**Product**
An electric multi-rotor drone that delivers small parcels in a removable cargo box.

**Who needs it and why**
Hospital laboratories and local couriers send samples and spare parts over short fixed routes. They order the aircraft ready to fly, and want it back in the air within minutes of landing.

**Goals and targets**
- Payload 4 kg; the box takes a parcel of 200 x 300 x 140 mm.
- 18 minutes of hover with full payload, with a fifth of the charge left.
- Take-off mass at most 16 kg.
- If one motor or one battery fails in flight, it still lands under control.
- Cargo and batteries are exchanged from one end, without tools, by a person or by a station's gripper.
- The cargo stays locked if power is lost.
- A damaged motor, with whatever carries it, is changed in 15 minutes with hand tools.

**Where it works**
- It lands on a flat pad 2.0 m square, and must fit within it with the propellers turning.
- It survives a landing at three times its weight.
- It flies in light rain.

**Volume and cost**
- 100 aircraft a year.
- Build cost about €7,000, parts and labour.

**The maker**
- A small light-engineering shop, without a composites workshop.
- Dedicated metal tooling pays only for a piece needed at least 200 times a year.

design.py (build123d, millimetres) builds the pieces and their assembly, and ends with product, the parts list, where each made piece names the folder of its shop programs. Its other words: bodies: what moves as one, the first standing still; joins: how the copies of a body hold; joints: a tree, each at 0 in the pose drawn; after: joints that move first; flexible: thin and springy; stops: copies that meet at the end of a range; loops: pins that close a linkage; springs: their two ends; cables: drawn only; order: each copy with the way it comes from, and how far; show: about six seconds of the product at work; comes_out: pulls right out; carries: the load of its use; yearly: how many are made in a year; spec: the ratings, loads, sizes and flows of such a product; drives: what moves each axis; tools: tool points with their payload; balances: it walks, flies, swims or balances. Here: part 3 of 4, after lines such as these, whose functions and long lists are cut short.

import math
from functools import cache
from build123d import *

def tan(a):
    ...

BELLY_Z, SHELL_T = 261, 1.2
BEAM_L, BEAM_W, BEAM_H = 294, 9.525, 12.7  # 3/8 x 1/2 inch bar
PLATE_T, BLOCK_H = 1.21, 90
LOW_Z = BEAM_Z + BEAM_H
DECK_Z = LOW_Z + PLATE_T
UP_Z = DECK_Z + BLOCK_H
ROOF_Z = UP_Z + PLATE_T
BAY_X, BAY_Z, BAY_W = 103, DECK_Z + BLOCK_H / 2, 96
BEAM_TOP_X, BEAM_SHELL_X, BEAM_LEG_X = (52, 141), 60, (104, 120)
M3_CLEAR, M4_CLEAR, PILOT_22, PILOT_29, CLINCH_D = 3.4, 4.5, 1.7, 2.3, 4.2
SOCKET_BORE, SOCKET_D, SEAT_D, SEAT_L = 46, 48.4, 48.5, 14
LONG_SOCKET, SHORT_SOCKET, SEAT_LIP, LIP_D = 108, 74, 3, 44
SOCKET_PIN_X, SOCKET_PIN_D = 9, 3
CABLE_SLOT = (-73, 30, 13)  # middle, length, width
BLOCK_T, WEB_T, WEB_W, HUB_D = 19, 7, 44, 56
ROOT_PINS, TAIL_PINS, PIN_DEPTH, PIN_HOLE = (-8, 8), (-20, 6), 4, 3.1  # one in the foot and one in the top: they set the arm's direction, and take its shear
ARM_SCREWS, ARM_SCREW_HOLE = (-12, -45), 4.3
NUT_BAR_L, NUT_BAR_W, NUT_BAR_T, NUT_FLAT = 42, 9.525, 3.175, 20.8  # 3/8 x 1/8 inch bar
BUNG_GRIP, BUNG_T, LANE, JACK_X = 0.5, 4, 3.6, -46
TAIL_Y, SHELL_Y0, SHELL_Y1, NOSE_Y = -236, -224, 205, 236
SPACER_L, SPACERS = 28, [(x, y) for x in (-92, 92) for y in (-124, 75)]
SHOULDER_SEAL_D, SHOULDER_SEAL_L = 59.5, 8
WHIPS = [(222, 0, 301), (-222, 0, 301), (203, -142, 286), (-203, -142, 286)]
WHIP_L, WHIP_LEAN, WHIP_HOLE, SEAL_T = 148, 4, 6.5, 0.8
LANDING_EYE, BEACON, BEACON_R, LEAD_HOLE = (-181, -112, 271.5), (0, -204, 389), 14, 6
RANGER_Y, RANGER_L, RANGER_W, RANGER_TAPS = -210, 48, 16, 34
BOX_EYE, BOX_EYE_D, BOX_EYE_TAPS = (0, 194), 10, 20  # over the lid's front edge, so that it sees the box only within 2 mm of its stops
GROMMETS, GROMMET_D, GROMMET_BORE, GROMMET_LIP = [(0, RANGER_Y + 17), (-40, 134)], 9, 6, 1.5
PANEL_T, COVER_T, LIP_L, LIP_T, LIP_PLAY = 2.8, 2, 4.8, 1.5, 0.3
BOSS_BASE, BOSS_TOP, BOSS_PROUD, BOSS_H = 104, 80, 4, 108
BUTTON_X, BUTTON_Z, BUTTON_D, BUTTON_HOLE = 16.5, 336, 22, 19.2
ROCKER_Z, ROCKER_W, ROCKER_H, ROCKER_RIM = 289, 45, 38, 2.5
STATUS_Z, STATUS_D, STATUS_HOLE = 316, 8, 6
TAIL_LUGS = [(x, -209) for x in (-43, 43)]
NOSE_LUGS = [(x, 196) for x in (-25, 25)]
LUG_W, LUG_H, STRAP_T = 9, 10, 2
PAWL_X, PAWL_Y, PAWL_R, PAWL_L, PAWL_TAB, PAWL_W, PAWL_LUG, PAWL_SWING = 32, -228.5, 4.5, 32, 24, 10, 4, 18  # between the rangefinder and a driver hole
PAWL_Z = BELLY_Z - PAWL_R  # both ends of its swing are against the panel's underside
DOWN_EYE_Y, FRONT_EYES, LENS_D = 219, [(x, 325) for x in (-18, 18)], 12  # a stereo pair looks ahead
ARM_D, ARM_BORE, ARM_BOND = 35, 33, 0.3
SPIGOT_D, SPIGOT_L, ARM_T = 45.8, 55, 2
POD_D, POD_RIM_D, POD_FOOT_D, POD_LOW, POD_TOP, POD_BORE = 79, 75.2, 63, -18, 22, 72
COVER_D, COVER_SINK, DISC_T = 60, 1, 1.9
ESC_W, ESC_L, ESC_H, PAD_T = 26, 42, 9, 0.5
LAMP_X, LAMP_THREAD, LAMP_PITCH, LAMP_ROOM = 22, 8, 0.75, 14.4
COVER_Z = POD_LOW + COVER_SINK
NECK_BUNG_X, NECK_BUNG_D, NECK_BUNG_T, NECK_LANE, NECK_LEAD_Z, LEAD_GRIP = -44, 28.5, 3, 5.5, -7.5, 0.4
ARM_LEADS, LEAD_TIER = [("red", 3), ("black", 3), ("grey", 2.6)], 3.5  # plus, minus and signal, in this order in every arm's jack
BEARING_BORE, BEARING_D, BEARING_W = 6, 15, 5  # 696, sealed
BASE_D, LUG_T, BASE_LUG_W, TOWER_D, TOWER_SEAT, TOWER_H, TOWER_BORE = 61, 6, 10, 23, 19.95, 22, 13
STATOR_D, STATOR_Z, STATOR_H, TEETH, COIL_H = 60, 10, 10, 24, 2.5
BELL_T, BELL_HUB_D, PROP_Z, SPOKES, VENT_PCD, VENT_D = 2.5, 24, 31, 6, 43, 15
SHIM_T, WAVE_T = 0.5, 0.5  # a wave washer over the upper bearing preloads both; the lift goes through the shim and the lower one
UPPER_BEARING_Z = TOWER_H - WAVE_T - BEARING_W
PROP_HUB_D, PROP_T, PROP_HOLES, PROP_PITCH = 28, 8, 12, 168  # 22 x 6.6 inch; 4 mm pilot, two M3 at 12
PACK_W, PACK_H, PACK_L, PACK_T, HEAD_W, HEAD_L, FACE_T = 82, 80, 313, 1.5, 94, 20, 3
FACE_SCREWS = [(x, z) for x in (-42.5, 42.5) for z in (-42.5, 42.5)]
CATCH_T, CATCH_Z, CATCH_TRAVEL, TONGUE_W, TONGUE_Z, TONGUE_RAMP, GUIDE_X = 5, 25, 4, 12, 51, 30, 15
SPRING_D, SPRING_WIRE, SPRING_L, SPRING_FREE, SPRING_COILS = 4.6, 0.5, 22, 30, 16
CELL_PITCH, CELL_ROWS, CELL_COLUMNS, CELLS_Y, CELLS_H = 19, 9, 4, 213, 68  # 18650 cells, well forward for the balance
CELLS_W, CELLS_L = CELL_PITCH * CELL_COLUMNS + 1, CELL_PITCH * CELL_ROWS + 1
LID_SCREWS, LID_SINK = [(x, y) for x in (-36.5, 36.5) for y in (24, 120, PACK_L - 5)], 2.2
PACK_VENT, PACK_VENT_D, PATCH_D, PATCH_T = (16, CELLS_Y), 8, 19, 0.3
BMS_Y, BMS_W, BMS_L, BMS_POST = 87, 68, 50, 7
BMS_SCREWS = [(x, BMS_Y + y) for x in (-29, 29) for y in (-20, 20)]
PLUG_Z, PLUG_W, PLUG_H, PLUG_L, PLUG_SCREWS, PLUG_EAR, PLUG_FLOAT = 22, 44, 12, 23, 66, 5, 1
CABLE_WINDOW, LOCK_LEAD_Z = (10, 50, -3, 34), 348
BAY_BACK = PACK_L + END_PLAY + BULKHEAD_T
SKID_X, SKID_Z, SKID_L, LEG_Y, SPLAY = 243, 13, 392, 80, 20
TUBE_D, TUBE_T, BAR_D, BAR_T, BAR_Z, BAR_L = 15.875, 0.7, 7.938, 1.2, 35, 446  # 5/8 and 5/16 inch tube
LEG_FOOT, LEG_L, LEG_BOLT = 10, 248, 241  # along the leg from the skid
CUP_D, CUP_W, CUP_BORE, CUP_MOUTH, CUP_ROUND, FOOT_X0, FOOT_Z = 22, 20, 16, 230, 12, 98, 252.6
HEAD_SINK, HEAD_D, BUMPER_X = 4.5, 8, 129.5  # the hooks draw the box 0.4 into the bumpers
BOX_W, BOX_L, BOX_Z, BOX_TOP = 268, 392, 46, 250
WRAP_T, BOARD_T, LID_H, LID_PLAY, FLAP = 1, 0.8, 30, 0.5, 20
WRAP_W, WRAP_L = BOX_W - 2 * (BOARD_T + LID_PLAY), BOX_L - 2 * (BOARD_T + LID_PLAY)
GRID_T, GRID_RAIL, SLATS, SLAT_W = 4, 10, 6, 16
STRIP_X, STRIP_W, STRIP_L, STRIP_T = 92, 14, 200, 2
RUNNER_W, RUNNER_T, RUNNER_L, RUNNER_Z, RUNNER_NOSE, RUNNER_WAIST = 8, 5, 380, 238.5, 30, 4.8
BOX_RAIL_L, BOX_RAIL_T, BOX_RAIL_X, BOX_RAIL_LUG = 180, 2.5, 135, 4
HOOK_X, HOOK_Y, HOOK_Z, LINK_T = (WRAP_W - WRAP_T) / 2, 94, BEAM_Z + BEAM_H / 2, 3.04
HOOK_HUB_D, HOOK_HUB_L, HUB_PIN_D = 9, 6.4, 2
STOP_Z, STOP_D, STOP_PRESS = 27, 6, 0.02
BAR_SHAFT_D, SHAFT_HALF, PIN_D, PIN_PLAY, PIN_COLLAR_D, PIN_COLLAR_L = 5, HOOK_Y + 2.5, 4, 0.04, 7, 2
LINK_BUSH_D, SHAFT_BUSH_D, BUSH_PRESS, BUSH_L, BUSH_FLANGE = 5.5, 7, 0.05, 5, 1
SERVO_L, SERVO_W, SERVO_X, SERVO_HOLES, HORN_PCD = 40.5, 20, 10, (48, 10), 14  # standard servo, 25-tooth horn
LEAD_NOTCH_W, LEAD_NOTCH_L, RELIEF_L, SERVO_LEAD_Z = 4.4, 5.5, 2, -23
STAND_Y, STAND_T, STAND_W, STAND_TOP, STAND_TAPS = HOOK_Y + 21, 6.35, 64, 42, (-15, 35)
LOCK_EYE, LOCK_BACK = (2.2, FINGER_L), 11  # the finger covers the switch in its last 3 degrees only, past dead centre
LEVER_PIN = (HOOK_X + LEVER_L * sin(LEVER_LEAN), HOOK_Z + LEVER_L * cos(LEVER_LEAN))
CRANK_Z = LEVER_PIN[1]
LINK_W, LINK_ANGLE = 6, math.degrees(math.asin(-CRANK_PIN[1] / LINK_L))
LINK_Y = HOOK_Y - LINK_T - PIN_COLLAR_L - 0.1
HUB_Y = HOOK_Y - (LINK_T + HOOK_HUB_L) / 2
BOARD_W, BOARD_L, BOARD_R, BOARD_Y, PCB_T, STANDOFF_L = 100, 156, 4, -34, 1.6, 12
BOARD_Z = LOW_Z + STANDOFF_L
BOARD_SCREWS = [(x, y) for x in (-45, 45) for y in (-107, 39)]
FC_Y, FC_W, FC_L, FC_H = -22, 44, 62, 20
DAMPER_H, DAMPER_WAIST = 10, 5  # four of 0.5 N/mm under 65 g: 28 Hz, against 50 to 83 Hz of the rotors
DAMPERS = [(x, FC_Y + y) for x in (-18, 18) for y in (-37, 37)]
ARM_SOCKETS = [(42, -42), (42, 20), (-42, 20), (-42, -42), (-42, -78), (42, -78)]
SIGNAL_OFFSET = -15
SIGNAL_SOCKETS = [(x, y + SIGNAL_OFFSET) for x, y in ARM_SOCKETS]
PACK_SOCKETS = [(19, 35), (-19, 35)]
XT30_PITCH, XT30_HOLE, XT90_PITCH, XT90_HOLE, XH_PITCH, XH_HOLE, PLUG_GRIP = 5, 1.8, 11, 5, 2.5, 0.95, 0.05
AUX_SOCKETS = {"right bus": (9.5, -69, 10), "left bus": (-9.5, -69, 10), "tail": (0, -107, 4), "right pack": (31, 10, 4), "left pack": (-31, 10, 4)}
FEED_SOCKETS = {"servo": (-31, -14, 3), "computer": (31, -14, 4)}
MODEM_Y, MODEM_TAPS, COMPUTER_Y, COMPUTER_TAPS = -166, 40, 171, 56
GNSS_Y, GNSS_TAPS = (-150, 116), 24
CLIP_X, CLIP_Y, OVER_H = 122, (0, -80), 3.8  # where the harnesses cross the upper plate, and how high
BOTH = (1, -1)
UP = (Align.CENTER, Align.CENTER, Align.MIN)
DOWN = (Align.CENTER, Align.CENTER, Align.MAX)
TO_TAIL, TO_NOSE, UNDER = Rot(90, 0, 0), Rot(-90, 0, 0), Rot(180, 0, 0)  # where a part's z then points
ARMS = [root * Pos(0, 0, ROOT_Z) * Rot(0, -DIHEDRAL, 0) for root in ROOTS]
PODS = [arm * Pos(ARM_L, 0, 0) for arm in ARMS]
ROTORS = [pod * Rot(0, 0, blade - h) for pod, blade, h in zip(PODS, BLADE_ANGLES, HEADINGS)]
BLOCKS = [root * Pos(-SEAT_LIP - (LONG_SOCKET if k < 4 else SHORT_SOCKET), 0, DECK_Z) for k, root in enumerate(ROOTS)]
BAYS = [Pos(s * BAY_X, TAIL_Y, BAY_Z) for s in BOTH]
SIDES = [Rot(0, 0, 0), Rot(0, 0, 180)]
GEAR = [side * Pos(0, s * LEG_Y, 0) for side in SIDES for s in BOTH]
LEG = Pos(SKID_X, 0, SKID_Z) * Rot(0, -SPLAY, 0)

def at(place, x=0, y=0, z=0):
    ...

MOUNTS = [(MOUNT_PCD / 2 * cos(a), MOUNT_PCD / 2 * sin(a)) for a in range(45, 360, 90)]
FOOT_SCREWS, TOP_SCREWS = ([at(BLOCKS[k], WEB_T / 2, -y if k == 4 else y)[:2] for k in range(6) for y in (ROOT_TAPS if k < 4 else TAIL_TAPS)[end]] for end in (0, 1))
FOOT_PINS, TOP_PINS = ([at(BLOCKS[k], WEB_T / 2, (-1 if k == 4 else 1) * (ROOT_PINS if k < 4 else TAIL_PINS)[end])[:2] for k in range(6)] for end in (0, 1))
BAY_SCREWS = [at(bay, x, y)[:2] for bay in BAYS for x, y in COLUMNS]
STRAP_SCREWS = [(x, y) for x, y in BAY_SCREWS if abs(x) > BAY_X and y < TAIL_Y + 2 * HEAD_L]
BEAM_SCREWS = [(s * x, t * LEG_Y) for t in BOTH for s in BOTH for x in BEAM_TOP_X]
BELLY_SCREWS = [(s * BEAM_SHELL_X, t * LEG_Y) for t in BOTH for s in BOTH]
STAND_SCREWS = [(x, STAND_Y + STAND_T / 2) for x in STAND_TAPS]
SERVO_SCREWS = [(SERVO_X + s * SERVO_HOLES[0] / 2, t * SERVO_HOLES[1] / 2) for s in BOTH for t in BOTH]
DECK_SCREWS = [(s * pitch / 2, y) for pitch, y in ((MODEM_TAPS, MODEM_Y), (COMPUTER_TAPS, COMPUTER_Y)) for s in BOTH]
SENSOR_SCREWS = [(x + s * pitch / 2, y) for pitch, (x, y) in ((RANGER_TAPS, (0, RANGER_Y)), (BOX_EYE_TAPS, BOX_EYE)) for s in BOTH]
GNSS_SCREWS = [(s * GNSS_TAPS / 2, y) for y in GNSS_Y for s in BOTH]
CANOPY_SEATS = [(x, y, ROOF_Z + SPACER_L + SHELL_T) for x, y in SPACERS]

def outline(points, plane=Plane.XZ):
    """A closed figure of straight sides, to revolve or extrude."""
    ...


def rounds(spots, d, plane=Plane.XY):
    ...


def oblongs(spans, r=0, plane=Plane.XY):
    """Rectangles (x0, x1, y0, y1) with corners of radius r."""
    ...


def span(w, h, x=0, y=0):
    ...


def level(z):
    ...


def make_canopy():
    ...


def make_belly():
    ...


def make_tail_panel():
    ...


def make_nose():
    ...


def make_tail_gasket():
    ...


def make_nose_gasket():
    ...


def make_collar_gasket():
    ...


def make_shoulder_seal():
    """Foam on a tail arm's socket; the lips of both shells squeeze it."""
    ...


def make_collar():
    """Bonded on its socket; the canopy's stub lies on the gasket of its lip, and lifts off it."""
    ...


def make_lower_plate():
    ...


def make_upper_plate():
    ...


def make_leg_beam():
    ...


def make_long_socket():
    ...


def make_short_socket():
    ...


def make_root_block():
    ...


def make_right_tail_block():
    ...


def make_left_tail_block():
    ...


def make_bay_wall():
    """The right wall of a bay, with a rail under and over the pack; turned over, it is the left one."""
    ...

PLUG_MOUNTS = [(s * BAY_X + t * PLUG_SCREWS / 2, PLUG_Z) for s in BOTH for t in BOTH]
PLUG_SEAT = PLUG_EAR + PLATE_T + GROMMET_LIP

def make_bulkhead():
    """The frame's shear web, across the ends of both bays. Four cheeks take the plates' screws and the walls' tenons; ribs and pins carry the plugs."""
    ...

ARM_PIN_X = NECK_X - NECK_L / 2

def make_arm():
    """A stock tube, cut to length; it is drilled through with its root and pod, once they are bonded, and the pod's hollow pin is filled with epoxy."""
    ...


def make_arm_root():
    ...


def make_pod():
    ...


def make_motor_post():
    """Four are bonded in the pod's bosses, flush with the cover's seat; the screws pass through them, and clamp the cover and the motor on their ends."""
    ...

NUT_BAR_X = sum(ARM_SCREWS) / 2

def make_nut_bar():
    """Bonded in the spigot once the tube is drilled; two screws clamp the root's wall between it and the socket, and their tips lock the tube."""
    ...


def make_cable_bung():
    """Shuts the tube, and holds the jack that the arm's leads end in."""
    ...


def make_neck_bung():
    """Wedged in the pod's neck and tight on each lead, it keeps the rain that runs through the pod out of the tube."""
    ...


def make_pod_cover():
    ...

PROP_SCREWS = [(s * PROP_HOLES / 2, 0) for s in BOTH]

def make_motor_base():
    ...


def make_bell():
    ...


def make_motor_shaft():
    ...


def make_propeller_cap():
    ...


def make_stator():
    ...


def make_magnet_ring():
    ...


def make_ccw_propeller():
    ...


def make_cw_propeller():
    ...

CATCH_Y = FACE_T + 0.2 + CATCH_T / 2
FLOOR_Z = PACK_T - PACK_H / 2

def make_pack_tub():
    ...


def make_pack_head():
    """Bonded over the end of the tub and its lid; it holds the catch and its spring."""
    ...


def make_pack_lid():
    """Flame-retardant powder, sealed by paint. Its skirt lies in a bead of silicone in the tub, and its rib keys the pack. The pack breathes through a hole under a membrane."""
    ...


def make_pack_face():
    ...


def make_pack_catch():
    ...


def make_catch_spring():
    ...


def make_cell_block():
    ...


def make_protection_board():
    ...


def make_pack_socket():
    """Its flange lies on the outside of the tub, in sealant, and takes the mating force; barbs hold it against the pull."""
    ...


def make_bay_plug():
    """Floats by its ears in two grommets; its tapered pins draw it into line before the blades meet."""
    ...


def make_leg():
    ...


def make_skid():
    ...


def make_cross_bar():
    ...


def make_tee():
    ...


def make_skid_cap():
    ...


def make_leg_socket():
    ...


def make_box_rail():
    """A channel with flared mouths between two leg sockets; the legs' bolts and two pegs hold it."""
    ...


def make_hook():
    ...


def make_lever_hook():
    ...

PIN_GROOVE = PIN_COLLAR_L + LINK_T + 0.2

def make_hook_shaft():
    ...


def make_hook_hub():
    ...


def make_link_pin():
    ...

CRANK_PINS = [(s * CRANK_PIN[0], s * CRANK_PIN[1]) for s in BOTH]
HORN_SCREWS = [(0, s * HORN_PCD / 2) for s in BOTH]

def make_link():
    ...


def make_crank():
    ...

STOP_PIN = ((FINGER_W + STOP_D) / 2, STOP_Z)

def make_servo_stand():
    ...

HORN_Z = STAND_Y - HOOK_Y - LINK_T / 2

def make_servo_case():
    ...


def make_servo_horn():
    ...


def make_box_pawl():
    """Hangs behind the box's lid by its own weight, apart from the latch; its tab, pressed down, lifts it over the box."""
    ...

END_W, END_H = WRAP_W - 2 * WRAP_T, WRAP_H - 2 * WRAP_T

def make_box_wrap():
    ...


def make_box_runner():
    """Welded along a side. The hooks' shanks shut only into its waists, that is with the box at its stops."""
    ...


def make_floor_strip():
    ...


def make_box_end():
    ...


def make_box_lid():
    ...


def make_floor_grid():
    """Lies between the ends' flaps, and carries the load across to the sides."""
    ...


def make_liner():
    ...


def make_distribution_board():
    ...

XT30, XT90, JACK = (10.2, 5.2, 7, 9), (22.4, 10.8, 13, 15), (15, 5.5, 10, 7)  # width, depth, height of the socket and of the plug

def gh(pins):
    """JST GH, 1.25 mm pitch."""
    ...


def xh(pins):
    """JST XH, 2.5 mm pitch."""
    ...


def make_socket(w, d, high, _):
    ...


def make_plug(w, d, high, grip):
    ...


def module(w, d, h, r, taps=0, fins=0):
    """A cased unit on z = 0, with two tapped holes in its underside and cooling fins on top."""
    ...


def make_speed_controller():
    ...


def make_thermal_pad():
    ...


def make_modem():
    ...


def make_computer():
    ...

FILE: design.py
def make_flight_controller():
    with BuildPart() as unit:
        extrude(oblongs([span(FC_W, FC_L)], 4), FC_H)
        chamfer(unit.faces().sort_by(Axis.Z)[-1].edges(), 2)
        extrude(oblongs([span(8, FC_L + 20, x) for x in {x for x, _ in DAMPERS}], 3), 2)
        extrude(rounds([(x, y - FC_Y) for x, y in DAMPERS], 3.2), 2, mode=Mode.SUBTRACT)
    return unit.part


def make_damper():
    with BuildPart() as damper:
        revolve(outline([(0, -6), (1.5, -6), (1.5, 0), (4, 0), (4, 1), (DAMPER_WAIST / 2, 2), (DAMPER_WAIST / 2, DAMPER_H - 2), (4, DAMPER_H - 1), (4, DAMPER_H),
                         (1.5, DAMPER_H), (1.5, DAMPER_H - 5), (0, DAMPER_H - 5)]), Axis.Z)
    return damper.part


def make_satellite_antenna():
    with BuildPart() as antenna:
        Cylinder(22, 14, align=UP)
        fillet(antenna.faces().sort_by(Axis.Z)[-1].edges(), 6)
        extrude(rounds([(s * GNSS_TAPS / 2, 0) for s in BOTH], 3), 6, mode=Mode.SUBTRACT)
    return antenna.part


def make_rangefinder():
    deep = LOW_Z - BELLY_Z + 4
    with BuildPart() as unit:
        extrude(oblongs([span(RANGER_L, RANGER_W)], RANGER_W / 2), deep)
        chamfer(unit.faces().sort_by(Axis.Z)[-1].edges(), 1.5)
        extrude(rounds([(s * 9, 0) for s in BOTH], 10, level(deep)), -0.8, mode=Mode.SUBTRACT)
        extrude(rounds([(s * RANGER_TAPS / 2, 0) for s in BOTH], 3), 6, mode=Mode.SUBTRACT)
    return unit.part


def make_box_switch():
    return module(28, 12, BEAM_H - 0.7, 2, BOX_EYE_TAPS)


def make_lock_switch():
    with BuildPart() as switch:
        revolve(outline([(0, -LOCK_BACK), (2.5, -LOCK_BACK), (2.5, HORN_Z - 1.3), (2, HORN_Z - 0.8), (0, HORN_Z - 0.8)]), Axis.Z)
    return switch.part


def make_camera():
    with BuildPart() as camera:
        extrude(oblongs([span(20, 20)], 2), -12)
        Cylinder(LENS_D / 2, COVER_T + 1, align=UP)
        extrude(rounds([(0, 0)], 8, level(COVER_T + 1)), -0.6, mode=Mode.SUBTRACT)
    return camera.part


def make_lamp():
    with BuildPart() as lamp:
        Cylinder(5, 12, align=UP)
        fillet(lamp.faces().sort_by(Axis.Z)[-1].edges(), 4.5)
        Cylinder(6, 1.5, align=UP)
        Cylinder(LAMP_THREAD / 2, 5, align=DOWN)
    return lamp.part


def make_status_lamp():
    with BuildPart() as lamp:
        revolve(outline([(0, -10), (STATUS_HOLE / 2, -10), (STATUS_HOLE / 2, 0), (STATUS_D / 2, 0), (STATUS_D / 2, 0.8), (2.5, 1.6), (0, 2)]), Axis.Z)
    return lamp.part


def make_whip():
    with BuildPart() as whip:
        revolve(outline([(0, -7), (1.2, -7), (1.2, -5.5), (3.175, -5.5), (3.175, 0), (6, 0), (6, 14), (5, 16), (0, 16)]), Axis.Z)  # stud 1/4-36, and the crimp of its own coax
        with Locations(Pos(0, 0, 14) * Rot(0, WHIP_LEAN, 0)):
            Cone(4.6, 2.8, WHIP_L - 14, align=UP)
        fillet(whip.faces().sort_by(Axis.Z)[-1].edges(), 2)
    return whip.part


def make_beacon():
    with BuildPart() as beacon:
        revolve(outline([(0, 0), (BEACON_R, 0), (BEACON_R, 1.5), (2.5, 15.5), (0, 15.5)]), Axis.Z)
        fillet(beacon.faces().sort_by(Axis.Z)[-1].edges(), 2)
    return beacon.part


def make_landing_camera():
    """Beside the box: with the one in the nose it keeps the pad's marks in view down to the ground."""
    with BuildPart() as camera:
        extrude(rounds([(0, 0)], 20), 0.4)  # adhesive pad
        extrude(rounds([(0, 0)], 24, level(0.4)), 8.6)
        fillet(camera.faces().sort_by(Axis.Z)[-1].edges(), 2)
        extrude(rounds([(0, 0)], 8, level(9)), -0.6, mode=Mode.SUBTRACT)
    return camera.part


def make_button_body():
    with BuildPart() as body:
        revolve(outline([(0, -26), (7, -26), (7, -14), (9.5, -14), (9.5, 0), (BUTTON_D / 2, 0), (BUTTON_D / 2, 1), (9.5, 2.5), (5, 2.5), (5, -6), (0, -6)]), Axis.Z)  # 19 mm panel hole
    return body.part


def make_button_cap():
    with BuildPart() as cap:
        revolve(outline([(0, -6), (4.95, -6), (4.95, 2.5), (4.4, 3), (0, 3)]), Axis.Z)
    return cap.part


def make_main_switch():
    w, h = ROCKER_W - 2 * ROCKER_RIM - 0.2, ROCKER_H - 2 * ROCKER_RIM - 0.2
    with BuildPart() as switch:
        extrude(oblongs([span(ROCKER_W, ROCKER_H)], 4), 2)
        extrude(oblongs([span(w, h)]), -17)
        for s in BOTH:
            extrude(outline([(-13, 2), (-13, 6), (0, 3.5), (13, 3), (13, 2)], Plane.YZ.offset(s * 9.5)), 8, both=True)
            extrude(outline([(s * w / 2, -COVER_T - 0.05), (s * (w / 2 + 0.6), -COVER_T - 0.05), (s * w / 2, -8)]), 4, both=True)
    return switch.part


# ---- Standard parts
def make_screw(kind, d, length):
    """ISO 7380 button head, ISO 4762 socket cap or pan-head tapping screw."""
    r = d / 2
    head = {"button": [(0.95 * d, 0), (0.95 * d, 0.08 * d), (0.87 * d, 0.22 * d), (0.39 * d, 0.55 * d)],
            "cap": [(0.75 * d + 0.5, 0), (0.75 * d + 0.5, 0.9 * d), (0.68 * d + 0.45, d)],
            "tapping": [(0.95 * d, 0), (0.95 * d, 0.48 * d), (0.62 * d, 0.83 * d)]}[kind]
    tip = [(0.1 * d, -length), (r, 0.8 * d - length)] if kind == "tapping" else [(0.39 * d, -length), (r, 0.12 * d - length)]
    top = head[-1][1]
    with BuildPart() as screw:
        revolve(outline([(0, -length), *tip, (r, 0), *head, (0, top)]), Axis.Z)
        with BuildSketch(level(top)):
            if kind == "tapping":
                Rectangle(d, 0.25 * d)
                Rectangle(0.25 * d, d)
            else:
                RegularPolygon(0.32 * d if kind == "button" else 0.39 * d, 6, major_radius=False)
        extrude(amount=-0.6 * top, mode=Mode.SUBTRACT)
    return screw.part


def make_nut(d, flats, high, lock=0):
    with BuildPart() as nut:
        with BuildSketch():
            RegularPolygon(flats / 2, 6, major_radius=False)
        extrude(amount=high)
        if lock:
            extrude(rounds([(0, 0)], 0.94 * flats, level(high)), lock)
        extrude(rounds([(0, 0)], d), high + lock, mode=Mode.SUBTRACT)
    return nut.part


def make_ring(bore, d, length, flange_d=0, flange_t=0):
    """A bearing ring, bush, shim, washer, standoff, dowel or spring pin."""
    with BuildPart() as ring:
        Cylinder(d / 2, length, align=UP)
        if flange_d:
            Cylinder(flange_d / 2, flange_t, align=DOWN)
        if bore:
            Cylinder(bore / 2, 2 * length + 2, mode=Mode.SUBTRACT)
    return ring.part


def make_clip(groove, d, t):
    """DIN 6799."""
    with BuildPart() as clip:
        with BuildSketch():
            Circle(d / 2)
            Circle(groove / 2, mode=Mode.SUBTRACT)
            add(oblongs([(0, d, -0.41 * groove, 0.41 * groove)]), mode=Mode.SUBTRACT)
        extrude(amount=t)
    return clip.part


def make_grommet():
    bore, r, lip, top = GROMMET_BORE / 2, GROMMET_D / 2, GROMMET_D / 2 + 1, PLATE_T + GROMMET_LIP
    with BuildPart() as grommet:
        revolve(outline([(bore, -GROMMET_LIP), (r, -GROMMET_LIP), (lip, 0), (r, 0), (r, PLATE_T), (lip, PLATE_T), (lip, top), (bore, top)]), Axis.Z)
    return grommet.part


def make_cable_clip():
    with BuildPart() as clip:
        extrude(oblongs([span(16, 16)], 2), OVER_H - 1.6)
        extrude(oblongs([span(2 * LANE + 6, 2 * 2.8, 0, OVER_H)], 1.5, Plane.YZ), 4, both=True)
        extrude(oblongs([span(2 * LANE + 3.4, 3.2, 0, OVER_H)], 0, Plane.YZ), 8, both=True, mode=Mode.SUBTRACT)
    return clip.part


def make_bumper():
    with BuildPart() as bumper:
        Cone(4.2, 5, 3, align=DOWN)
    return bumper.part


# ---- Places of the assembly
SERVO = Pos(0, STAND_Y, CRANK_Z) * TO_TAIL
CRANK = Pos(0, HOOK_Y, CRANK_Z) * TO_TAIL
PIVOTS = [(s * HOOK_X, 0, HOOK_Z) for s in BOTH]
CRANK_EYES = [(x, LINK_Y, CRANK_Z + z) for x, z in CRANK_PINS]
LEVER_EYES = [(s * LEVER_PIN[0], LINK_Y, CRANK_Z) for s in BOTH]
PINS = [Pos(x, HOOK_Y - LINK_T / 2, z) * TO_TAIL for x, _, z in LEVER_EYES + CRANK_EYES]
HUBS = [Pos(x, s * HUB_Y, z) for x, _, z in PIVOTS for s in BOTH]
LEG_BOLTS = [p * LEG * Pos(0, 0, LEG_BOLT) * Rot(-90 * s, 0, 0) for p, s in zip(GEAR, 2 * BOTH)]  # heads outboard, clear of the hooks
BUTTONS = [Pos(s * BUTTON_X, TAIL_Y - BOSS_PROUD, BUTTON_Z) * TO_TAIL for s in BOTH]
WHIP_PLACES = [Pos(spot) * Rot(0, 0, 0 if spot[0] > 0 else 180) * UNDER for spot in WHIPS]
LAMPS = [pod * Pos(LAMP_X, 0, COVER_Z - DISC_T) * UNDER for pod in PODS]
JACKS = [arm * Plane((JACK_X, 0, 0), x_dir=(0, 1, 0), z_dir=(-1, 0, 0)).location for arm in ARMS]
FLOATS = [Pos(x, TAIL_Y + BAY_BACK, BAY_Z + z) * TO_NOSE for x, z in PLUG_MOUNTS]
BOARD_TOP = BOARD_Z + PCB_T
FC_Z = BOARD_TOP + DAMPER_H
ALONG = Rot(0, 0, 90)
ARM_PLUGS = [Pos(x, y, BOARD_TOP) * ALONG for x, y in ARM_SOCKETS]
PACK_PLUGS = [Pos(x, y, BOARD_TOP) for x, y in PACK_SOCKETS]
SERVO_PLUG, COMPUTER_PLUG = (Pos(x, y, BOARD_TOP) * ALONG for x, y, _ in FEED_SOCKETS.values())


def aux_places(pins):
    return [Pos(x, y, BOARD_TOP) * Rot(0, 0, 90 if abs(x) > FC_W / 2 else 0) for x, y, n in [(*spot, 4) for spot in SIGNAL_SOCKETS] + list(AUX_SOCKETS.values()) if n == pins]


def from_above(spots, z):
    return [Pos(x, y, z) for x, y in spots]


def from_below(spots, z):
    return [Pos(x, y, z) * UNDER for x, y in spots]


if __name__ == "__main__":
    m3x6, m3x8, m3x16, m3x25, m3x30 = (make_screw("button", 3, length) for length in (6, 8, 16, 25, 30))
    m4x10, m4x16 = make_screw("button", 4, 10), make_screw("cap", 4, 16)
    st22x6, st22x9, st29x9 = make_screw("tapping", 2.2, 6.5), make_screw("tapping", 2.2, 9.5), make_screw("tapping", 2.9, 9.5)
    nut_m3, lamp_nut, button_nut, antenna_nut = make_nut(3, 5.5, 2.4, 1.6), make_nut(LAMP_THREAD, 12, 2.5), make_nut(19, 22, 3), make_nut(6.35, 8, 2)
    inner_ring, outer_ring, shim = make_ring(BEARING_BORE, 8.9, BEARING_W), make_ring(9.3, BEARING_D, BEARING_W), make_ring(BEARING_BORE, 8.5, SHIM_T)
    shaft_bush, link_bush = make_ring(BAR_SHAFT_D + PIN_PLAY, SHAFT_BUSH_D + BUSH_PRESS, BUSH_L - BUSH_FLANGE, 11, BUSH_FLANGE), make_ring(PIN_D, LINK_BUSH_D + BUSH_PRESS, 3)
    socket_pin, hub_pin = make_ring(1.8, SOCKET_PIN_D + 0.04, 6), make_ring(1.2, HUB_PIN_D + 0.04, 8)
    standoff, spacer, shaft_clip, pin_clip = make_ring(3, CLINCH_D, STANDOFF_L), make_nut(3, 5.5, SPACER_L), make_clip(5, 11, 0.7), make_clip(3.2, 7, 0.6)
    beam, block, long_socket, short_socket, collar = make_leg_beam(), make_root_block(), make_long_socket(), make_short_socket(), make_collar()
    arm, pod_cover, controller, thermal_pad, lamp = make_arm(), make_pod_cover(), make_speed_controller(), make_thermal_pad(), make_lamp()
    arm_root, pod, motor_post, wave_washer, large_washer = make_arm_root(), make_pod(), make_motor_post(), make_ring(6.2, 8.6, WAVE_T), make_ring(3.2, 9, 0.8)
    collar_gasket, shoulder_seal, box_rail, runner, floor_strip = make_collar_gasket(), make_shoulder_seal(), make_box_rail(), make_box_runner(), make_floor_strip()
    nut_bar, bung, neck_bung, cable_clip, hook_hub = make_nut_bar(), make_cable_bung(), make_neck_bung(), make_cable_clip(), make_hook_hub()
    base, stator, bell, magnet_ring, motor_shaft = make_motor_base(), make_stator(), make_bell(), make_magnet_ring(), make_motor_shaft()
    ccw, cw, propeller_cap = make_ccw_propeller(), make_cw_propeller(), make_propeller_cap()
    tub, pack_lid, pack_face, catch, spring = make_pack_tub(), make_pack_lid(), make_pack_face(), make_pack_catch(), make_catch_spring()
    head, cells, protection, pack_socket, vent_patch = make_pack_head(), make_cell_block(), make_protection_board(), make_pack_socket(), make_ring(0, PATCH_D, PATCH_T)
    bay_wall, bay_plug, jack, jack_plug = make_bay_wall(), make_bay_plug(), make_socket(*JACK), make_plug(*JACK)
    leg_socket, leg, tee, skid, skid_cap, bumper = make_leg_socket(), make_leg(), make_tee(), make_skid(), make_skid_cap(), make_bumper()
    hook, lever_hook, hook_shaft, link, link_pin = make_hook(), make_lever_hook(), make_hook_shaft(), make_link(), make_link_pin()
    damper, satellite, whip, camera, button_body, button_cap = make_damper(), make_satellite_antenna(), make_whip(), make_camera(), make_button_body(), make_button_cap()
    xt30_socket, xt30_plug, xt90_socket, xt90_plug, gh_socket, gh_plug = (make(*size) for size in (XT30, XT90, gh(4)) for make in (make_socket, make_plug))
    seal, canopy_seal = make_ring(WHIP_HOLE, 12, SEAL_T), make_ring(3, 9, SEAL_T)
    wide_socket, wide_plug, grommet, box_end = make_socket(*gh(10)), make_plug(*gh(10)), make_grommet(), make_box_end()

    assembly = Compound(children=[
        Pos(0, 0, LOW_Z) * make_lower_plate(),  # Lower plate-1
        Pos(0, 0, UP_Z) * make_upper_plate(),  # Upper plate-1
        *[Pos(0, s * LEG_Y, HOOK_Z) * beam for s in BOTH],  # Leg beam
        *[p * m3x8 for p in from_above(BEAM_SCREWS, DECK_Z)],  # Beam screw
        *[p * block for p in BLOCKS[:4]],  # Root block
        BLOCKS[4] * make_left_tail_block(),  # Left tail block-1
        BLOCKS[5] * make_right_tail_block(),  # Right tail block-1
        *[p * long_socket for p in ARMS[:4]],  # Long socket
        *[p * short_socket for p in ARMS[4:]],  # Short socket
        *[p * Pos(SOCKET_PIN_X - (LONG_SOCKET if k < 4 else SHORT_SOCKET), HUB_D / 2, 0) * TO_TAIL * socket_pin for k, p in enumerate(ARMS)],  # Socket pin

        *[p * socket_pin for p in from_below(FOOT_PINS, DECK_Z + PIN_DEPTH) + from_above(TOP_PINS, UP_Z - PIN_DEPTH)],  # Block pin
        *[p * m3x8 for p in from_below(FOOT_SCREWS + STAND_SCREWS, LOW_Z)],  # Lower screw
        *[p * m3x8 for p in from_above(TOP_SCREWS, ROOF_Z)],  # Upper screw
        *[p * Rot(0, a, 0) * bay_wall for p in BAYS for a in (0, 180)],  # Bay wall
        Pos(0, TAIL_Y, BAY_Z) * make_bulkhead(),  # Bulkhead-1
        *[p * st29x9 for p in from_below(BAY_SCREWS, LOW_Z) + from_above([s for s in BAY_SCREWS if s not in STRAP_SCREWS], ROOF_Z)],  # Bay screw
        *[p * Pos(0, BAY_BACK, PLUG_Z) * bay_plug for p in BAYS],  # Bay plug
        *[p * Pos(0, 0, PLUG_EAR) * grommet for p in FLOATS],  # Plug grommet
        *[p * Pos(0, 0, PLUG_SEAT) * large_washer for p in FLOATS],  # Plug washer
        *[p * Pos(0, 0, PLUG_SEAT + 0.8) * st29x9 for p in FLOATS],  # Bay plug screw
        make_canopy(),  # Canopy-1
        make_belly(),  # Belly-1
        make_tail_panel(),  # Tail panel-1
        make_nose(),  # Nose-1
        make_tail_gasket(),  # Tail gasket-1
        make_nose_gasket(),  # Nose gasket-1
        *[p * st29x9 for p in from_below(TAIL_LUGS + NOSE_LUGS, LOW_Z) + from_above(TAIL_LUGS, ROOF_Z) + from_above(STRAP_SCREWS, ROOF_Z + STRAP_T)],  # Panel screw
        *[p * spacer for p in from_above(SPACERS, ROOF_Z)],  # Canopy spacer
        *[p * m3x8 for p in from_below(SPACERS, UP_Z)],  # Spacer screw
        *[Pos(spot) * canopy_seal for spot in CANOPY_SEATS],  # Canopy seal
        *[p * m3x8 for p in [Pos(spot) * Pos(0, 0, SEAL_T) for spot in CANOPY_SEATS] + from_below(BELLY_SCREWS, BELLY_Z)],  # Shell screw
        *[p * collar for p in ARMS[:4]],  # Collar
        *[p * collar_gasket for p in ARMS[:4]],  # Collar gasket
        *[p * Plane.YZ.offset(-SHOULDER_SEAL_L).location * shoulder_seal for p in ARMS[4:]],  # Shoulder seal
        *[p * arm for p in ARMS],  # Arm
        *[p * arm_root for p in ARMS],  # Arm root
        *[p * pod for p in PODS],  # Pod
        *[p * Pos(ARM_PIN_X, 0, ARM_D / 2) * UNDER * socket_pin for p in PODS],  # Pod pin
        *[p * Pos(NUT_BAR_X, 0, NUT_FLAT - NUT_BAR_T / 2) * nut_bar for p in ARMS],  # Nut bar
        *[p * Plane.YZ.offset(-SPIGOT_L).location * bung for p in ARMS],  # Cable bung
        *[p * Plane.YZ.offset(NECK_BUNG_X).location * neck_bung for p in PODS],  # Neck bung
        *[p * jack for p in JACKS],  # Arm jack
        *[p * jack_plug for p in JACKS],  # Harness plug
        *[p * Pos(x, 0, SOCKET_D / 2) * m4x10 for p in ARMS for x in ARM_SCREWS],  # Arm screw
        *[p * Pos(0, 0, COVER_Z - DISC_T) * pod_cover for p in PODS],  # Pod cover
        *[p * Pos(x, y, COVER_Z - DISC_T) * UNDER * m3x25 for p in PODS for x, y in MOUNTS],  # Pod screw
        *[p * Pos(x, y) * motor_post for p in PODS for x, y in MOUNTS],  # Motor post
        *[p * Pos(0, 0, COVER_Z) * thermal_pad for p in PODS],  # Thermal pad
        *[p * Pos(0, 0, COVER_Z + PAD_T) * controller for p in PODS],  # Speed controller
        LAMPS[0] * lamp,  # Green lamp-1
        *[p * lamp for p in LAMPS[1:3]],  # Nose lamp
        LAMPS[3] * lamp,  # Red lamp-1
        *[p * lamp for p in LAMPS[4:]],  # Tail lamp
        *[p * Pos(LAMP_X, 0, COVER_Z) * lamp_nut for p in PODS],  # Lamp nut
        *[p * base for p in PODS],  # Motor base
        *[p * stator for p in PODS],  # Stator
        *[p * Pos(0, 0, z) * outer_ring for p in PODS for z in (0, UPPER_BEARING_Z)],  # Bearing outer ring
        *[p * Pos(0, 0, z) * inner_ring for p in ROTORS for z in (0, UPPER_BEARING_Z)],  # Bearing inner ring
        *[p * Pos(0, 0, TOWER_H - WAVE_T) * wave_washer for p in ROTORS],  # Wave washer
        *[p * bell for p in ROTORS],  # Bell
        *[p * magnet_ring for p in ROTORS],  # Magnet ring
        *[p * motor_shaft for p in ROTORS],  # Motor shaft
        *[p * Pos(0, 0, -SHIM_T) * shim for p in ROTORS],  # Shim
        *[p * Pos(0, 0, -SHIM_T - 0.7) * shaft_clip for p in ROTORS],  # Shaft clip
        *[p * Pos(0, 0, PROP_Z) * ccw for p in ROTORS[0::2]],  # CCW propeller
        *[p * Pos(0, 0, PROP_Z) * cw for p in ROTORS[1::2]],  # CW propeller
        *[p * Pos(0, 0, PROP_Z + PROP_T) * propeller_cap for p in ROTORS],  # Propeller cap
        *[p * Pos(x, y, PROP_Z + PROP_T + DISC_T) * m3x16 for p in ROTORS for x, y in PROP_SCREWS],  # Propeller screw
        *[p * tub for p in BAYS],  # Pack tub
        *[p * head for p in BAYS],  # Pack head
        *[p * pack_lid for p in BAYS],  # Pack lid
        *[p * Pos(*PACK_VENT, PACK_H / 2) * vent_patch for p in BAYS],  # Vent patch
        *[p * pack_face for p in BAYS],  # Pack face
        *[p * catch for p in BAYS],  # Pack catch
        *[p * Pos(0, CATCH_Y, CATCH_Z - SPRING_L) * spring for p in BAYS],  # Catch spring
        *[p * Pos(0, CELLS_Y, FLOOR_Z) * cells for p in BAYS],  # Cell block
        *[p * Pos(0, BMS_Y, FLOOR_Z + BMS_POST) * protection for p in BAYS],  # Protection board
        *[p * Pos(0, PACK_L - 0.07, PLUG_Z) * pack_socket for p in BAYS],  # Pack socket
        *[p * Pos(x, y, FLOOR_Z + BMS_POST + PCB_T) * st22x6 for p in BAYS for x, y in BMS_SCREWS],  # Protection screw
        *[p * Pos(x, y, PACK_H / 2 - LID_SINK) * st22x9 for p in BAYS for x, y in LID_SCREWS],  # Lid screw
        *[p * Pos(x, 0, z) * TO_TAIL * st22x9 for p in BAYS for x, z in FACE_SCREWS],  # Face screw
        *[p * leg_socket for p in GEAR],  # Leg socket
        *[p * Pos(x, 0, FOOT_Z + HEAD_SINK) * UNDER * m4x16 for p in GEAR for x in BEAM_LEG_X],  # Leg socket screw
        *[p * Pos(BUMPER_X, 0, FOOT_Z) * bumper for p in GEAR],  # Bumper
        *[p * LEG * Pos(0, 0, LEG_FOOT) * leg for p in GEAR],  # Leg
        *[p * box_rail for p in SIDES],  # Box rail
        *[p * Pos(0, 0, CUP_W / 2) * m3x30 for p in LEG_BOLTS],  # Leg bolt
        *[p * Pos(0, 0, -CUP_W / 2 - BOX_RAIL_LUG) * UNDER * nut_m3 for p in LEG_BOLTS],  # Leg nut
        *[p * Pos(SKID_X, 0, SKID_Z) * tee for p in GEAR],  # Tee
        *[p * Pos(SKID_X, -SKID_L / 2, SKID_Z) * TO_NOSE * skid for p in SIDES],  # Skid
        *[p * Pos(SKID_X, s * SKID_L / 2, SKID_Z) * Rot(-90 * s, 0, 0) * skid_cap for p in SIDES for s in BOTH],  # Skid cap
        Pos(-BAR_L / 2, LEG_Y, BAR_Z) * Rot(0, 90, 0) * make_cross_bar(),  # Cross bar-1
        *[Pos(p) * TO_TAIL * hook_shaft for p in PIVOTS],  # Hook shaft
        *[Pos(p) * Pos(0, HOOK_Y, 0) * side * TO_TAIL * lever_hook for p, side in zip(PIVOTS, SIDES)],  # Lever hook
        *[Pos(p) * Pos(0, -HOOK_Y, 0) * side * TO_TAIL * hook for p, side in zip(PIVOTS, SIDES)],  # Hook
        *[p * TO_TAIL * hook_hub for p in HUBS],  # Hook hub
        *[p * Pos(-4, 0, 0) * Rot(0, 90, 0) * hub_pin for p in HUBS],  # Hub pin
        *[Pos(p) * Pos(0, s * (LEG_Y + BEAM_W / 2), 0) * Rot(90 * s, 0, 0) * shaft_bush for s in BOTH for p in PIVOTS],  # Shaft bush
        *[p * link_pin for p in PINS],  # Link pin
        *[p * Pos(0, 0, PIN_GROOVE + 0.05) * pin_clip for p in PINS],  # Pin clip
        *[Pos(p) * TO_TAIL * Rot(0, 0, LINK_ANGLE) * side * link for p, side in zip(CRANK_EYES, SIDES)],  # Link
        *[p * Pos(0, 0, PIN_COLLAR_L + 0.12) * link_bush for p in PINS],  # Link bush
        CRANK * make_crank(),  # Crank-1
        *[CRANK * Pos(x, y, LINK_T / 2) * m3x8 for x, y in HORN_SCREWS],  # Horn screw
        SERVO * make_servo_stand(),  # Servo stand-1
        SERVO * make_servo_case(),  # Servo case-1
        SERVO * make_servo_horn(),  # Servo horn-1
        *[SERVO * Pos(x, y, 2.5) * m3x8 for x, y in SERVO_SCREWS],  # Servo screw
        SERVO * Pos(*STOP_PIN, -6) * make_ring(0, STOP_D, 28),  # Stop pin-1
        SERVO * Pos(*LOCK_EYE) * make_lock_switch(),  # Lock switch-1
        SERVO * Pos(*LOCK_EYE, -STAND_T) * UNDER * make_nut(5, 7, 2.5),  # Switch nut-1
        Pos(*BOX_EYE, LOW_Z) * UNDER * make_box_switch(),  # Box switch-1
        Pos(PAWL_X, PAWL_Y, PAWL_Z) * make_box_pawl(),  # Box pawl-1
        Pos(PAWL_X - 9, PAWL_Y, PAWL_Z) * Rot(0, 90, 0) * make_ring(0, SOCKET_PIN_D, 18),  # Pawl pin-1
        Pos(0, 0, BOX_Z) * make_box_wrap(),  # Box wrap-1
        *[p * Pos(0, WRAP_L / 2, BOX_Z + WRAP_T + END_H / 2) * TO_TAIL * box_end for p in SIDES],  # Box end
        *[p * Pos(WRAP_W / 2, 0, RUNNER_Z) * runner for p in SIDES],  # Box runner
        *[p * Pos(STRIP_X, 0, BOX_Z - STRIP_T) * floor_strip for p in SIDES],  # Floor strip
        Pos(0, 0, BOX_TOP) * UNDER * make_box_lid(),  # Box lid-1
        Pos(0, 0, BOX_Z + WRAP_T) * make_floor_grid(),  # Floor grid-1
        Pos(0, 0, BOX_Z + WRAP_T + GRID_T) * make_liner(),  # Liner-1
        Pos(0, 0, BOARD_Z) * make_distribution_board(),  # Distribution board-1
        *[p * standoff for p in from_above(BOARD_SCREWS + DAMPERS, LOW_Z)],  # Standoff
        *[p * m3x6 for p in from_above(BOARD_SCREWS, BOARD_TOP)],  # Board screw
        *[p * damper for p in from_above(DAMPERS, BOARD_TOP)],  # Damper
        Pos(0, FC_Y, FC_Z) * make_flight_controller(),  # Flight controller-1
        *[p * m3x6 for p in from_above(DAMPERS, FC_Z + 2)],  # Controller screw
        *[p * xt30_socket for p in ARM_PLUGS],  # Arm power socket
        *[p * xt30_plug for p in ARM_PLUGS],  # Arm power plug
        *[p * xt90_socket for p in PACK_PLUGS],  # Supply socket
        *[p * xt90_plug for p in PACK_PLUGS],  # Supply plug
        *[p * gh_socket for p in aux_places(4)],  # Signal socket
        *[p * gh_plug for p in aux_places(4)],  # Signal plug
        *[p * wide_socket for p in aux_places(10)],  # Bus socket
        *[p * wide_plug for p in aux_places(10)],  # Bus plug
        SERVO_PLUG * make_socket(*xh(3)),  # Servo socket-1
        SERVO_PLUG * make_plug(*xh(3)),  # Servo plug-1
        COMPUTER_PLUG * make_socket(*xh(4)),  # Computer socket-1
        COMPUTER_PLUG * make_plug(*xh(4)),  # Computer plug-1
        *[Pos(s * CLIP_X, y, ROOF_Z) * cable_clip for y in CLIP_Y for s in BOTH],  # Cable clip
        *[p * grommet for p in from_above(GROMMETS, LOW_Z)],  # Grommet
        Pos(0, MODEM_Y, DECK_Z) * make_modem(),  # Modem-1
        Pos(0, COMPUTER_Y, DECK_Z) * make_computer(),  # Computer-1
        Pos(0, RANGER_Y, LOW_Z) * UNDER * make_rangefinder(),  # Rangefinder-1
        *[Pos(0, y, ROOF_Z) * satellite for y in GNSS_Y],  # Satellite antenna
        *[p * m3x6 for p in from_below(DECK_SCREWS, LOW_Z) + from_above(SENSOR_SCREWS, DECK_Z) + from_below(GNSS_SCREWS, UP_Z)],  # Unit screw
        *[p * camera for p in (Pos(0, DOWN_EYE_Y, BELLY_Z + COVER_T) * UNDER, *(Pos(x, NOSE_Y - COVER_T, z) * TO_NOSE for x, z in FRONT_EYES))],  # Camera
        *[p * Pos(0, 0, SEAL_T) * whip for p in WHIP_PLACES],  # Whip antenna
        *[p * seal for p in WHIP_PLACES],  # Antenna seal
        *[p * Pos(0, 0, -SHELL_T) * UNDER * antenna_nut for p in WHIP_PLACES],  # Antenna nut
        Pos(BEACON) * make_ring(LEAD_HOLE, 2 * BEACON_R - 1, SEAL_T),  # Antenna pad-1
        Pos(BEACON) * Pos(0, 0, SEAL_T) * make_beacon(),  # Cone antenna-1
        Pos(LANDING_EYE) * UNDER * make_landing_camera(),  # Landing camera-1
        *[p * button_body for p in BUTTONS],  # Button body
        *[p * button_cap for p in BUTTONS],  # Button cap
        *[p * Pos(0, 0, -COVER_T) * UNDER * button_nut for p in BUTTONS],  # Button nut
        Pos(0, TAIL_Y - BOSS_PROUD, STATUS_Z) * TO_TAIL * make_status_lamp(),  # Status lamp-1
        Pos(0, TAIL_Y - BOSS_PROUD, ROCKER_Z) * TO_TAIL * make_main_switch(),  # Main switch-1
    ])


# ---- Cables
def cable(d, colour, *corners, body="frame"):
    """A lead along straight runs between the corners, with bends of 3.5 diameters' radius."""
    p = [Vector(c) for c in corners]
    ways = [(b - a).normalized() for a, b in zip(p, p[1:])]
    through = [(p[0], ways[0])]
    for k, (a, b) in enumerate(zip(ways, ways[1:]), 1):
        lead = max(3.5 * d * tan(a.get_angle(b) / 2), d)
        through += [(p[k] - a * lead, a), (p[k] + b * lead, b)]
    through.append((p[-1], ways[-1]))
    return {"d": d, "finish": colour + " rubber", "through": [[body, [round(v, 2) for v in spot], [round(v, 3) for v in way]] for spot, way in through]}


def plug_top(size):
    return BOARD_TOP + size[2] + size[3]


GH_TOP, XH_TOP, OVER_Z = plug_top(gh(4)), plug_top(xh(4)), ROOF_Z + OVER_H


def arm_cables(k):
    """The power pair and the signal lead from a pod to the arm's jack, and on from the harness plug to the board; the three phases and the lamp's pair."""
    (x, y), out = ARM_SOCKETS[k], []
    s, esc_z = math.copysign(1, x), COVER_Z + PAD_T + ESC_H
    ends = ((y + XT30_PITCH / 2, plug_top(XT30)), (y - XT30_PITCH / 2, plug_top(XT30)), (y + SIGNAL_OFFSET, GH_TOP))
    for n, ((colour, d), (end_y, end_z)) in enumerate(zip(ARM_LEADS, ends)):
        lane, neck = LANE * (1 - n), NECK_LANE * (1 - n)
        out.append(cable(d, colour, at(PODS[k], -ESC_W / 2, neck, esc_z - 2.5), at(PODS[k], -POD_FOOT_D / 2, neck, NECK_LEAD_Z), at(PODS[k], -POD_D, neck, NECK_LEAD_Z),
                         at(ARMS[k], 0, lane, 0), at(ARMS[k], JACK_X, lane, 0)))
        way = [at(JACKS[k], lane, 0, JACK[2] + JACK[3])]
        if k in (0, 3):
            z = OVER_Z + LEAD_TIER * n
            way += [at(ARMS[k], CABLE_SLOT[0] + 2, lane, 0), (s * 172, s * lane, OVER_Z), (s * (CLIP_X - 16), s * lane, OVER_Z), (s * 70, s * lane, z), (x, s * lane, z), (x, end_y, z)]
        elif k in (1, 2):
            z = 327 + LEAD_TIER * n
            way += [at(ARMS[k], -LONG_SOCKET - 22, lane, 0), (x, 80, z), (x, end_y, z)]
        else:
            rise, clip_y = -97 - 4 * n, CLIP_Y[1] + lane
            way += [at(ARMS[k], -SHORT_SOCKET - 4, lane, 0), (s * 166 + lane, rise, 345), (s * 163, rise, OVER_Z), (s * (CLIP_X + 16), clip_y, OVER_Z), (s * (CLIP_X - 16), clip_y, OVER_Z),
                    (s * 70, end_y, OVER_Z), (x, end_y, OVER_Z)]
        out.append(cable(d, colour, *way, (x, end_y, end_z)))
    for n, colour in zip((-1, 0, 1), ("blue", "yellow", "orange")):
        out.append(cable(3, colour, at(PODS[k], 6.3 * n, 18, esc_z), at(PODS[k], 6.3 * n, 24, STATOR_Z - COIL_H)))
    for n, colour in zip(BOTH, ("red", "black")):
        out.append(cable(1, colour, at(PODS[k], LAMP_X, n, COVER_Z + 5 - DISC_T), at(PODS[k], LAMP_X, n, esc_z - 1), at(PODS[k], ESC_W / 2, n, esc_z - 1)))
    return out


def pack_cables(k):
    """Inside a pack from the cells over the protection board to its socket, and on from the bay's plug to the board."""
    s, bay, body, out = BOTH[k], BAYS[k], PACKS[k], []
    board_z, over, plug_y = FLOOR_Z + BMS_POST + PCB_T, FLOOR_Z + CELLS_H + 4, TAIL_Y + BAY_BACK + PLUG_L - 6
    plug_side, socket_top = s * (BAY_X - PLUG_W / 2 - 2), PLUG_Z + PLUG_H / 2
    for n, colour in zip(BOTH, ("red", "black")):
        out.append(cable(5.5, colour, at(bay, 27 * n, CELLS_Y - CELLS_L / 2, 15), at(bay, 27 * n, BMS_Y + 10, 15), at(bay, 27 * n, BMS_Y + 10, board_z), body=body))
        out.append(cable(5.5, colour, at(bay, 27 * n, BMS_Y - 10, board_z), at(bay, 27 * n, BMS_Y - 10, over), at(bay, 10 * n, BMS_Y + 40, over), at(bay, 10 * n, PACK_L - 14, over),
                         at(bay, 10 * n, PACK_L - 7, socket_top), body=body))
        x, y, z = PACK_SOCKETS[k][0] + n * XT90_PITCH / 2, PACK_SOCKETS[k][1], BAY_Z + PLUG_Z + 3 - 3 * n * s
        out.append(cable(5.5, colour, (plug_side, plug_y, z), (s * 42, plug_y, z), (x, y, z), (x, y, plug_top(XT90))))
    out.append(cable(3, "white", at(bay, 0, CELLS_Y - CELLS_L / 2, 12), at(bay, 0, BMS_Y + 22, 12), at(bay, 0, BMS_Y + 22, board_z), body=body))
    out.append(cable(2, "grey", at(bay, 0, BMS_Y - 22, board_z), at(bay, 0, BMS_Y - 22, over), at(bay, 0, PACK_L - 12, over), at(bay, 0, PACK_L - 7, socket_top), body=body))
    x, y, _ = AUX_SOCKETS[PACKS[k]]
    z = BAY_Z + PLUG_Z - 5.5
    out.append(cable(2, "grey", (plug_side, plug_y, z), (x, plug_y, z), (x, y, z), (x, y, GH_TOP)))
    return out


def aux(name):
    return {**AUX_SOCKETS, **FEED_SOCKETS}[name][:2]


def hull_cables():
    fc_top, fc_z, modem_z, computer_y, computer_z, computer_top = FC_Z + FC_H, FC_Z + 12, DECK_Z + 8, COMPUTER_Y - 20, DECK_Z + 12, DECK_Z + 18
    button_y, switch_y, tail_y, servo_y = TAIL_Y - BOSS_PROUD + 26, TAIL_Y - BOSS_PROUD + 17, aux("tail")[1], STAND_Y - SERVO_LEAD_Z
    out = [*(cable(2.6, "grey", (*aux(bus), GH_TOP), (*aux(bus), fc_z), (aux(bus)[0], FC_Y - FC_L / 2, fc_z)) for bus in ("right bus", "left bus")),
           cable(2.6, "brown", (*aux("servo"), XH_TOP), (*aux("servo"), 324), (-37, 20, 324), (-37, STAND_Y + 10, 324), (-34, servo_y, CRANK_Z), (SERVO_X - SERVO_L / 2 - RELIEF_L, servo_y, CRANK_Z)),
           cable(2.6, "grey", (*aux("computer"), XH_TOP), (*aux("computer"), 324), (36, 20, 324), (36, STAND_Y + 10, 324), (46, COMPUTER_Y - 6, computer_z), (34, COMPUTER_Y, computer_z)),
           cable(1.5, "grey", (0, tail_y, GH_TOP), (0, tail_y, 310), (0, -190, 302), (0, switch_y, ROCKER_Z + 8)),
           cable(1.5, "grey", (-10, switch_y, ROCKER_Z + 8), (-10, button_y + 12, ROCKER_Z + 8), (-BUTTON_X, button_y + 12, BUTTON_Z - 3), (-BUTTON_X, button_y, BUTTON_Z - 3)),
           *(cable(d, "grey", (s * BUTTON_X, button_y, BUTTON_Z + 3), (s * 2.5, tail_y, BUTTON_Z + 3), (s * 2.5, tail_y, GH_TOP)) for s, d in ((-1, 1.5), (1, 2))),
           cable(1.5, "grey", (0, TAIL_Y - BOSS_PROUD + 10, STATUS_Z), (0, -200, STATUS_Z), (-7, -130, 328), (-7, FC_Y - 26, 328), (-7, FC_Y - 26, fc_top)),
           cable(2, "grey", at(SERVO, *LOCK_EYE, -LOCK_BACK), at(SERVO, *LOCK_EYE, -22), (LOCK_EYE[0], STAND_Y + 22, LOCK_LEAD_Z), (0, 0, LOCK_LEAD_Z), (0, 0, fc_top)),
           cable(2, "grey", (0, BOX_EYE[1] - 6, LOW_Z - 8), (0, BOX_EYE[1] - 16, LOW_Z - 8), (*GROMMETS[1], LOW_Z - 8), (*GROMMETS[1], computer_z), (-29, computer_y, computer_z)),
           cable(1.6, "grey", (0, RANGER_Y + RANGER_W / 2, LOW_Z - 7), (*GROMMETS[0], LOW_Z - 7), (*GROMMETS[0], DECK_Z + 8), (4, GROMMETS[0][1], 325), (8, FC_Y - 24, 326), (8, FC_Y - 24, fc_top)),
           cable(2.6, "blue", (12, MODEM_Y + 18, modem_z), (12, -128, modem_z), (12, -105, 331), (19, 10, 331), (19, 50, 331), (31, 100, 331), (31, computer_y + 5, 331), (31, computer_y + 5, computer_top)),
           cable(1.6, "white", (0, DOWN_EYE_Y, BELLY_Z + COVER_T + 12), (0, DOWN_EYE_Y, computer_z), (0, COMPUTER_Y + 20, computer_z)),
           *(cable(1.6, "white", (x, NOSE_Y - COVER_T - 12, z), (x, 206, z), (x / 2, 204, computer_z), (x / 2, COMPUTER_Y + 20, computer_z)) for x, z in FRONT_EYES),
           cable(1.8, "black", (-9, GNSS_Y[0] + 19, ROOF_Z + 4), (-9, FC_Y - 20, ROOF_Z + 4), (-9, FC_Y - 20, fc_top)),
           cable(1.8, "black", (9, GNSS_Y[1] - 19, ROOF_Z + 4), (9, FC_Y - 10, ROOF_Z + 4), (9, FC_Y - 10, fc_top)),
           cable(1.2, "black", at(Pos(BEACON), z=SEAL_T), (0, BEACON[1], 376), (0, -194, 372), (-8, -192, 340), (-8, -192, modem_z), (-8, MODEM_Y - 18, modem_z)),
           cable(1.6, "white", LANDING_EYE, (*LANDING_EYE[:2], 292), (-152, -106, 300), (-152, -106, 340), (-159.5, -109, 360), (-159.5, -109, OVER_Z), (-31, -98, OVER_Z),
                 (-31, computer_y + 5, OVER_Z), (-31, computer_y + 5, computer_top))]
    for x, y, z in WHIPS:
        s, port, lane, rise = math.copysign(1, x), MODEM_Y + (-6 if y else 6), -172 if y else -33, 30 if y else 36
        near = [(s * 26, port, modem_z), (s * 36, port, modem_z), (s * rise, -194 if y else -112, 345), (s * rise, -194 if y else -98, OVER_Z + 3), (s * 140, lane, OVER_Z + 3)]
        far = [(s * 190, -150, z + 14), (x, y, z + 14)] if y else [(s * 172, -22, 316), (s * 205, -8, z + 10.5), (x, y, z + 10.5)]
        out.append(cable(1.13, "black", *near, (s * 156.5, lane, OVER_Z - 1), (s * 156.5, lane, z + 14), *far, (x, y, z + 7 - SEAL_T)))
    return out


# ---- The product
PACKS, CATCHES, HOOKS, LINKS = ([f"{side} {what}" for side in ("right", "left")] for what in ("pack", "catch", "hooks", "link"))
WHITE, BLACK, DARK, ORANGE = "#e6e6e2 paint", "#17181a plastic", "#222427 plastic", "#cf522d plastic"
ALU, HARD_ALU, BLACK_ALU = "aluminium 6061-T6", "aluminium 7075-T6", "#17181a anodised aluminium"
DOWNWARD, UPWARD, AFT, AHEAD = [0, 0, -1], [0, 0, 1], [0, -1, 0], [0, 1, 0]


def made(material, finish, *names):
    return {name: {"folder": name.lower().replace(" ", "_"), "material": material, "finish": finish} for name in names}


def standard(what, *names):
    return {name: {"bought": what} for name in names}


def unit(what, finish, material, grams, *threads):
    return {"bought": what, "finish": finish, "material": material, "grams": grams, **({"threads": list(threads)} if threads else {})}


def thread(male, d, pitch, z0, z1, x=0, y=0):
    return {"male": male, "d": d, "pitch": pitch, "from": [x, y, z0], "to": [x, y, z1]}


def taps(pitch):
    return [thread(False, 3, 0.5, 0, 6, s * pitch / 2) for s in BOTH]


def copies(name, first, last=None):
    return [f"{name}-{n}" for n in range(first, (last or first) + 1)]


def share(name, k, each):
    """The copies of a piece that belong to the k-th arm, pack or leg."""
    return copies(name, k * each + 1, (k + 1) * each)


def nth(k, *names):
    return [f"{name}-{k + 1}" for name in names]


def way(place, x=0, y=0, z=0):
    return [round(b - a, 6) for a, b in zip(at(place), at(place, x, y, z))]


def put(names, coming=None, travel=20):
    return {"put": [names] if isinstance(names, str) else names, **({"from": coming, "travel": travel} if coming else {})}


def group(name, *steps):
    return {"group": name, "steps": list(steps)}


MOTOR_KIT = "frameless outrunner motor 6010, 24N28P, 160 rpm/V, 44.4 V 1000 W"
SERVO_UNIT = "servo 40 x 20, steel gears 250:1, 6 V, 2.5 N m, with 25-tooth horn"
GROMMET_UNIT = "cable grommet for a 9 mm hole, 6 mm bore"
BUTTON_UNIT = "push button 19 mm, latching, sealed, 24 V 2 A"
LAMP_NAMES = ["Green lamp-1", "Nose lamp-1", "Nose lamp-2", "Red lamp-1", "Tail lamp-1", "Tail lamp-2"]
PROPELLERS = [f"{'CW' if k % 2 else 'CCW'} propeller-{k // 2 + 1}" for k in range(6)]
ROOT_PAIRS = [*zip(copies("Root block", 1, 4), copies("Long socket", 1, 4)), ("Left tail block-1", "Short socket-1"), ("Right tail block-1", "Short socket-2")]
PIN_CARRIERS = ["Lever hook-1", "Lever hook-2", "Crank-1", "Crank-1"]
CONNECTORS = {"Arm power": 6, "Supply": 2, "Signal": len(aux_places(4)), "Bus": len(aux_places(10)), "Servo": 1, "Computer": 1}
SOCKETS, PLUGS = ([name for kind, count in CONNECTORS.items() for name in copies(f"{kind} {half}", 1, count)] for half in ("socket", "plug"))
ROOF_PLUGS = [name for k in (0, 3, 4, 5) for name in nth(k, "Arm power plug", "Signal plug")]  # their harnesses cross the upper plate
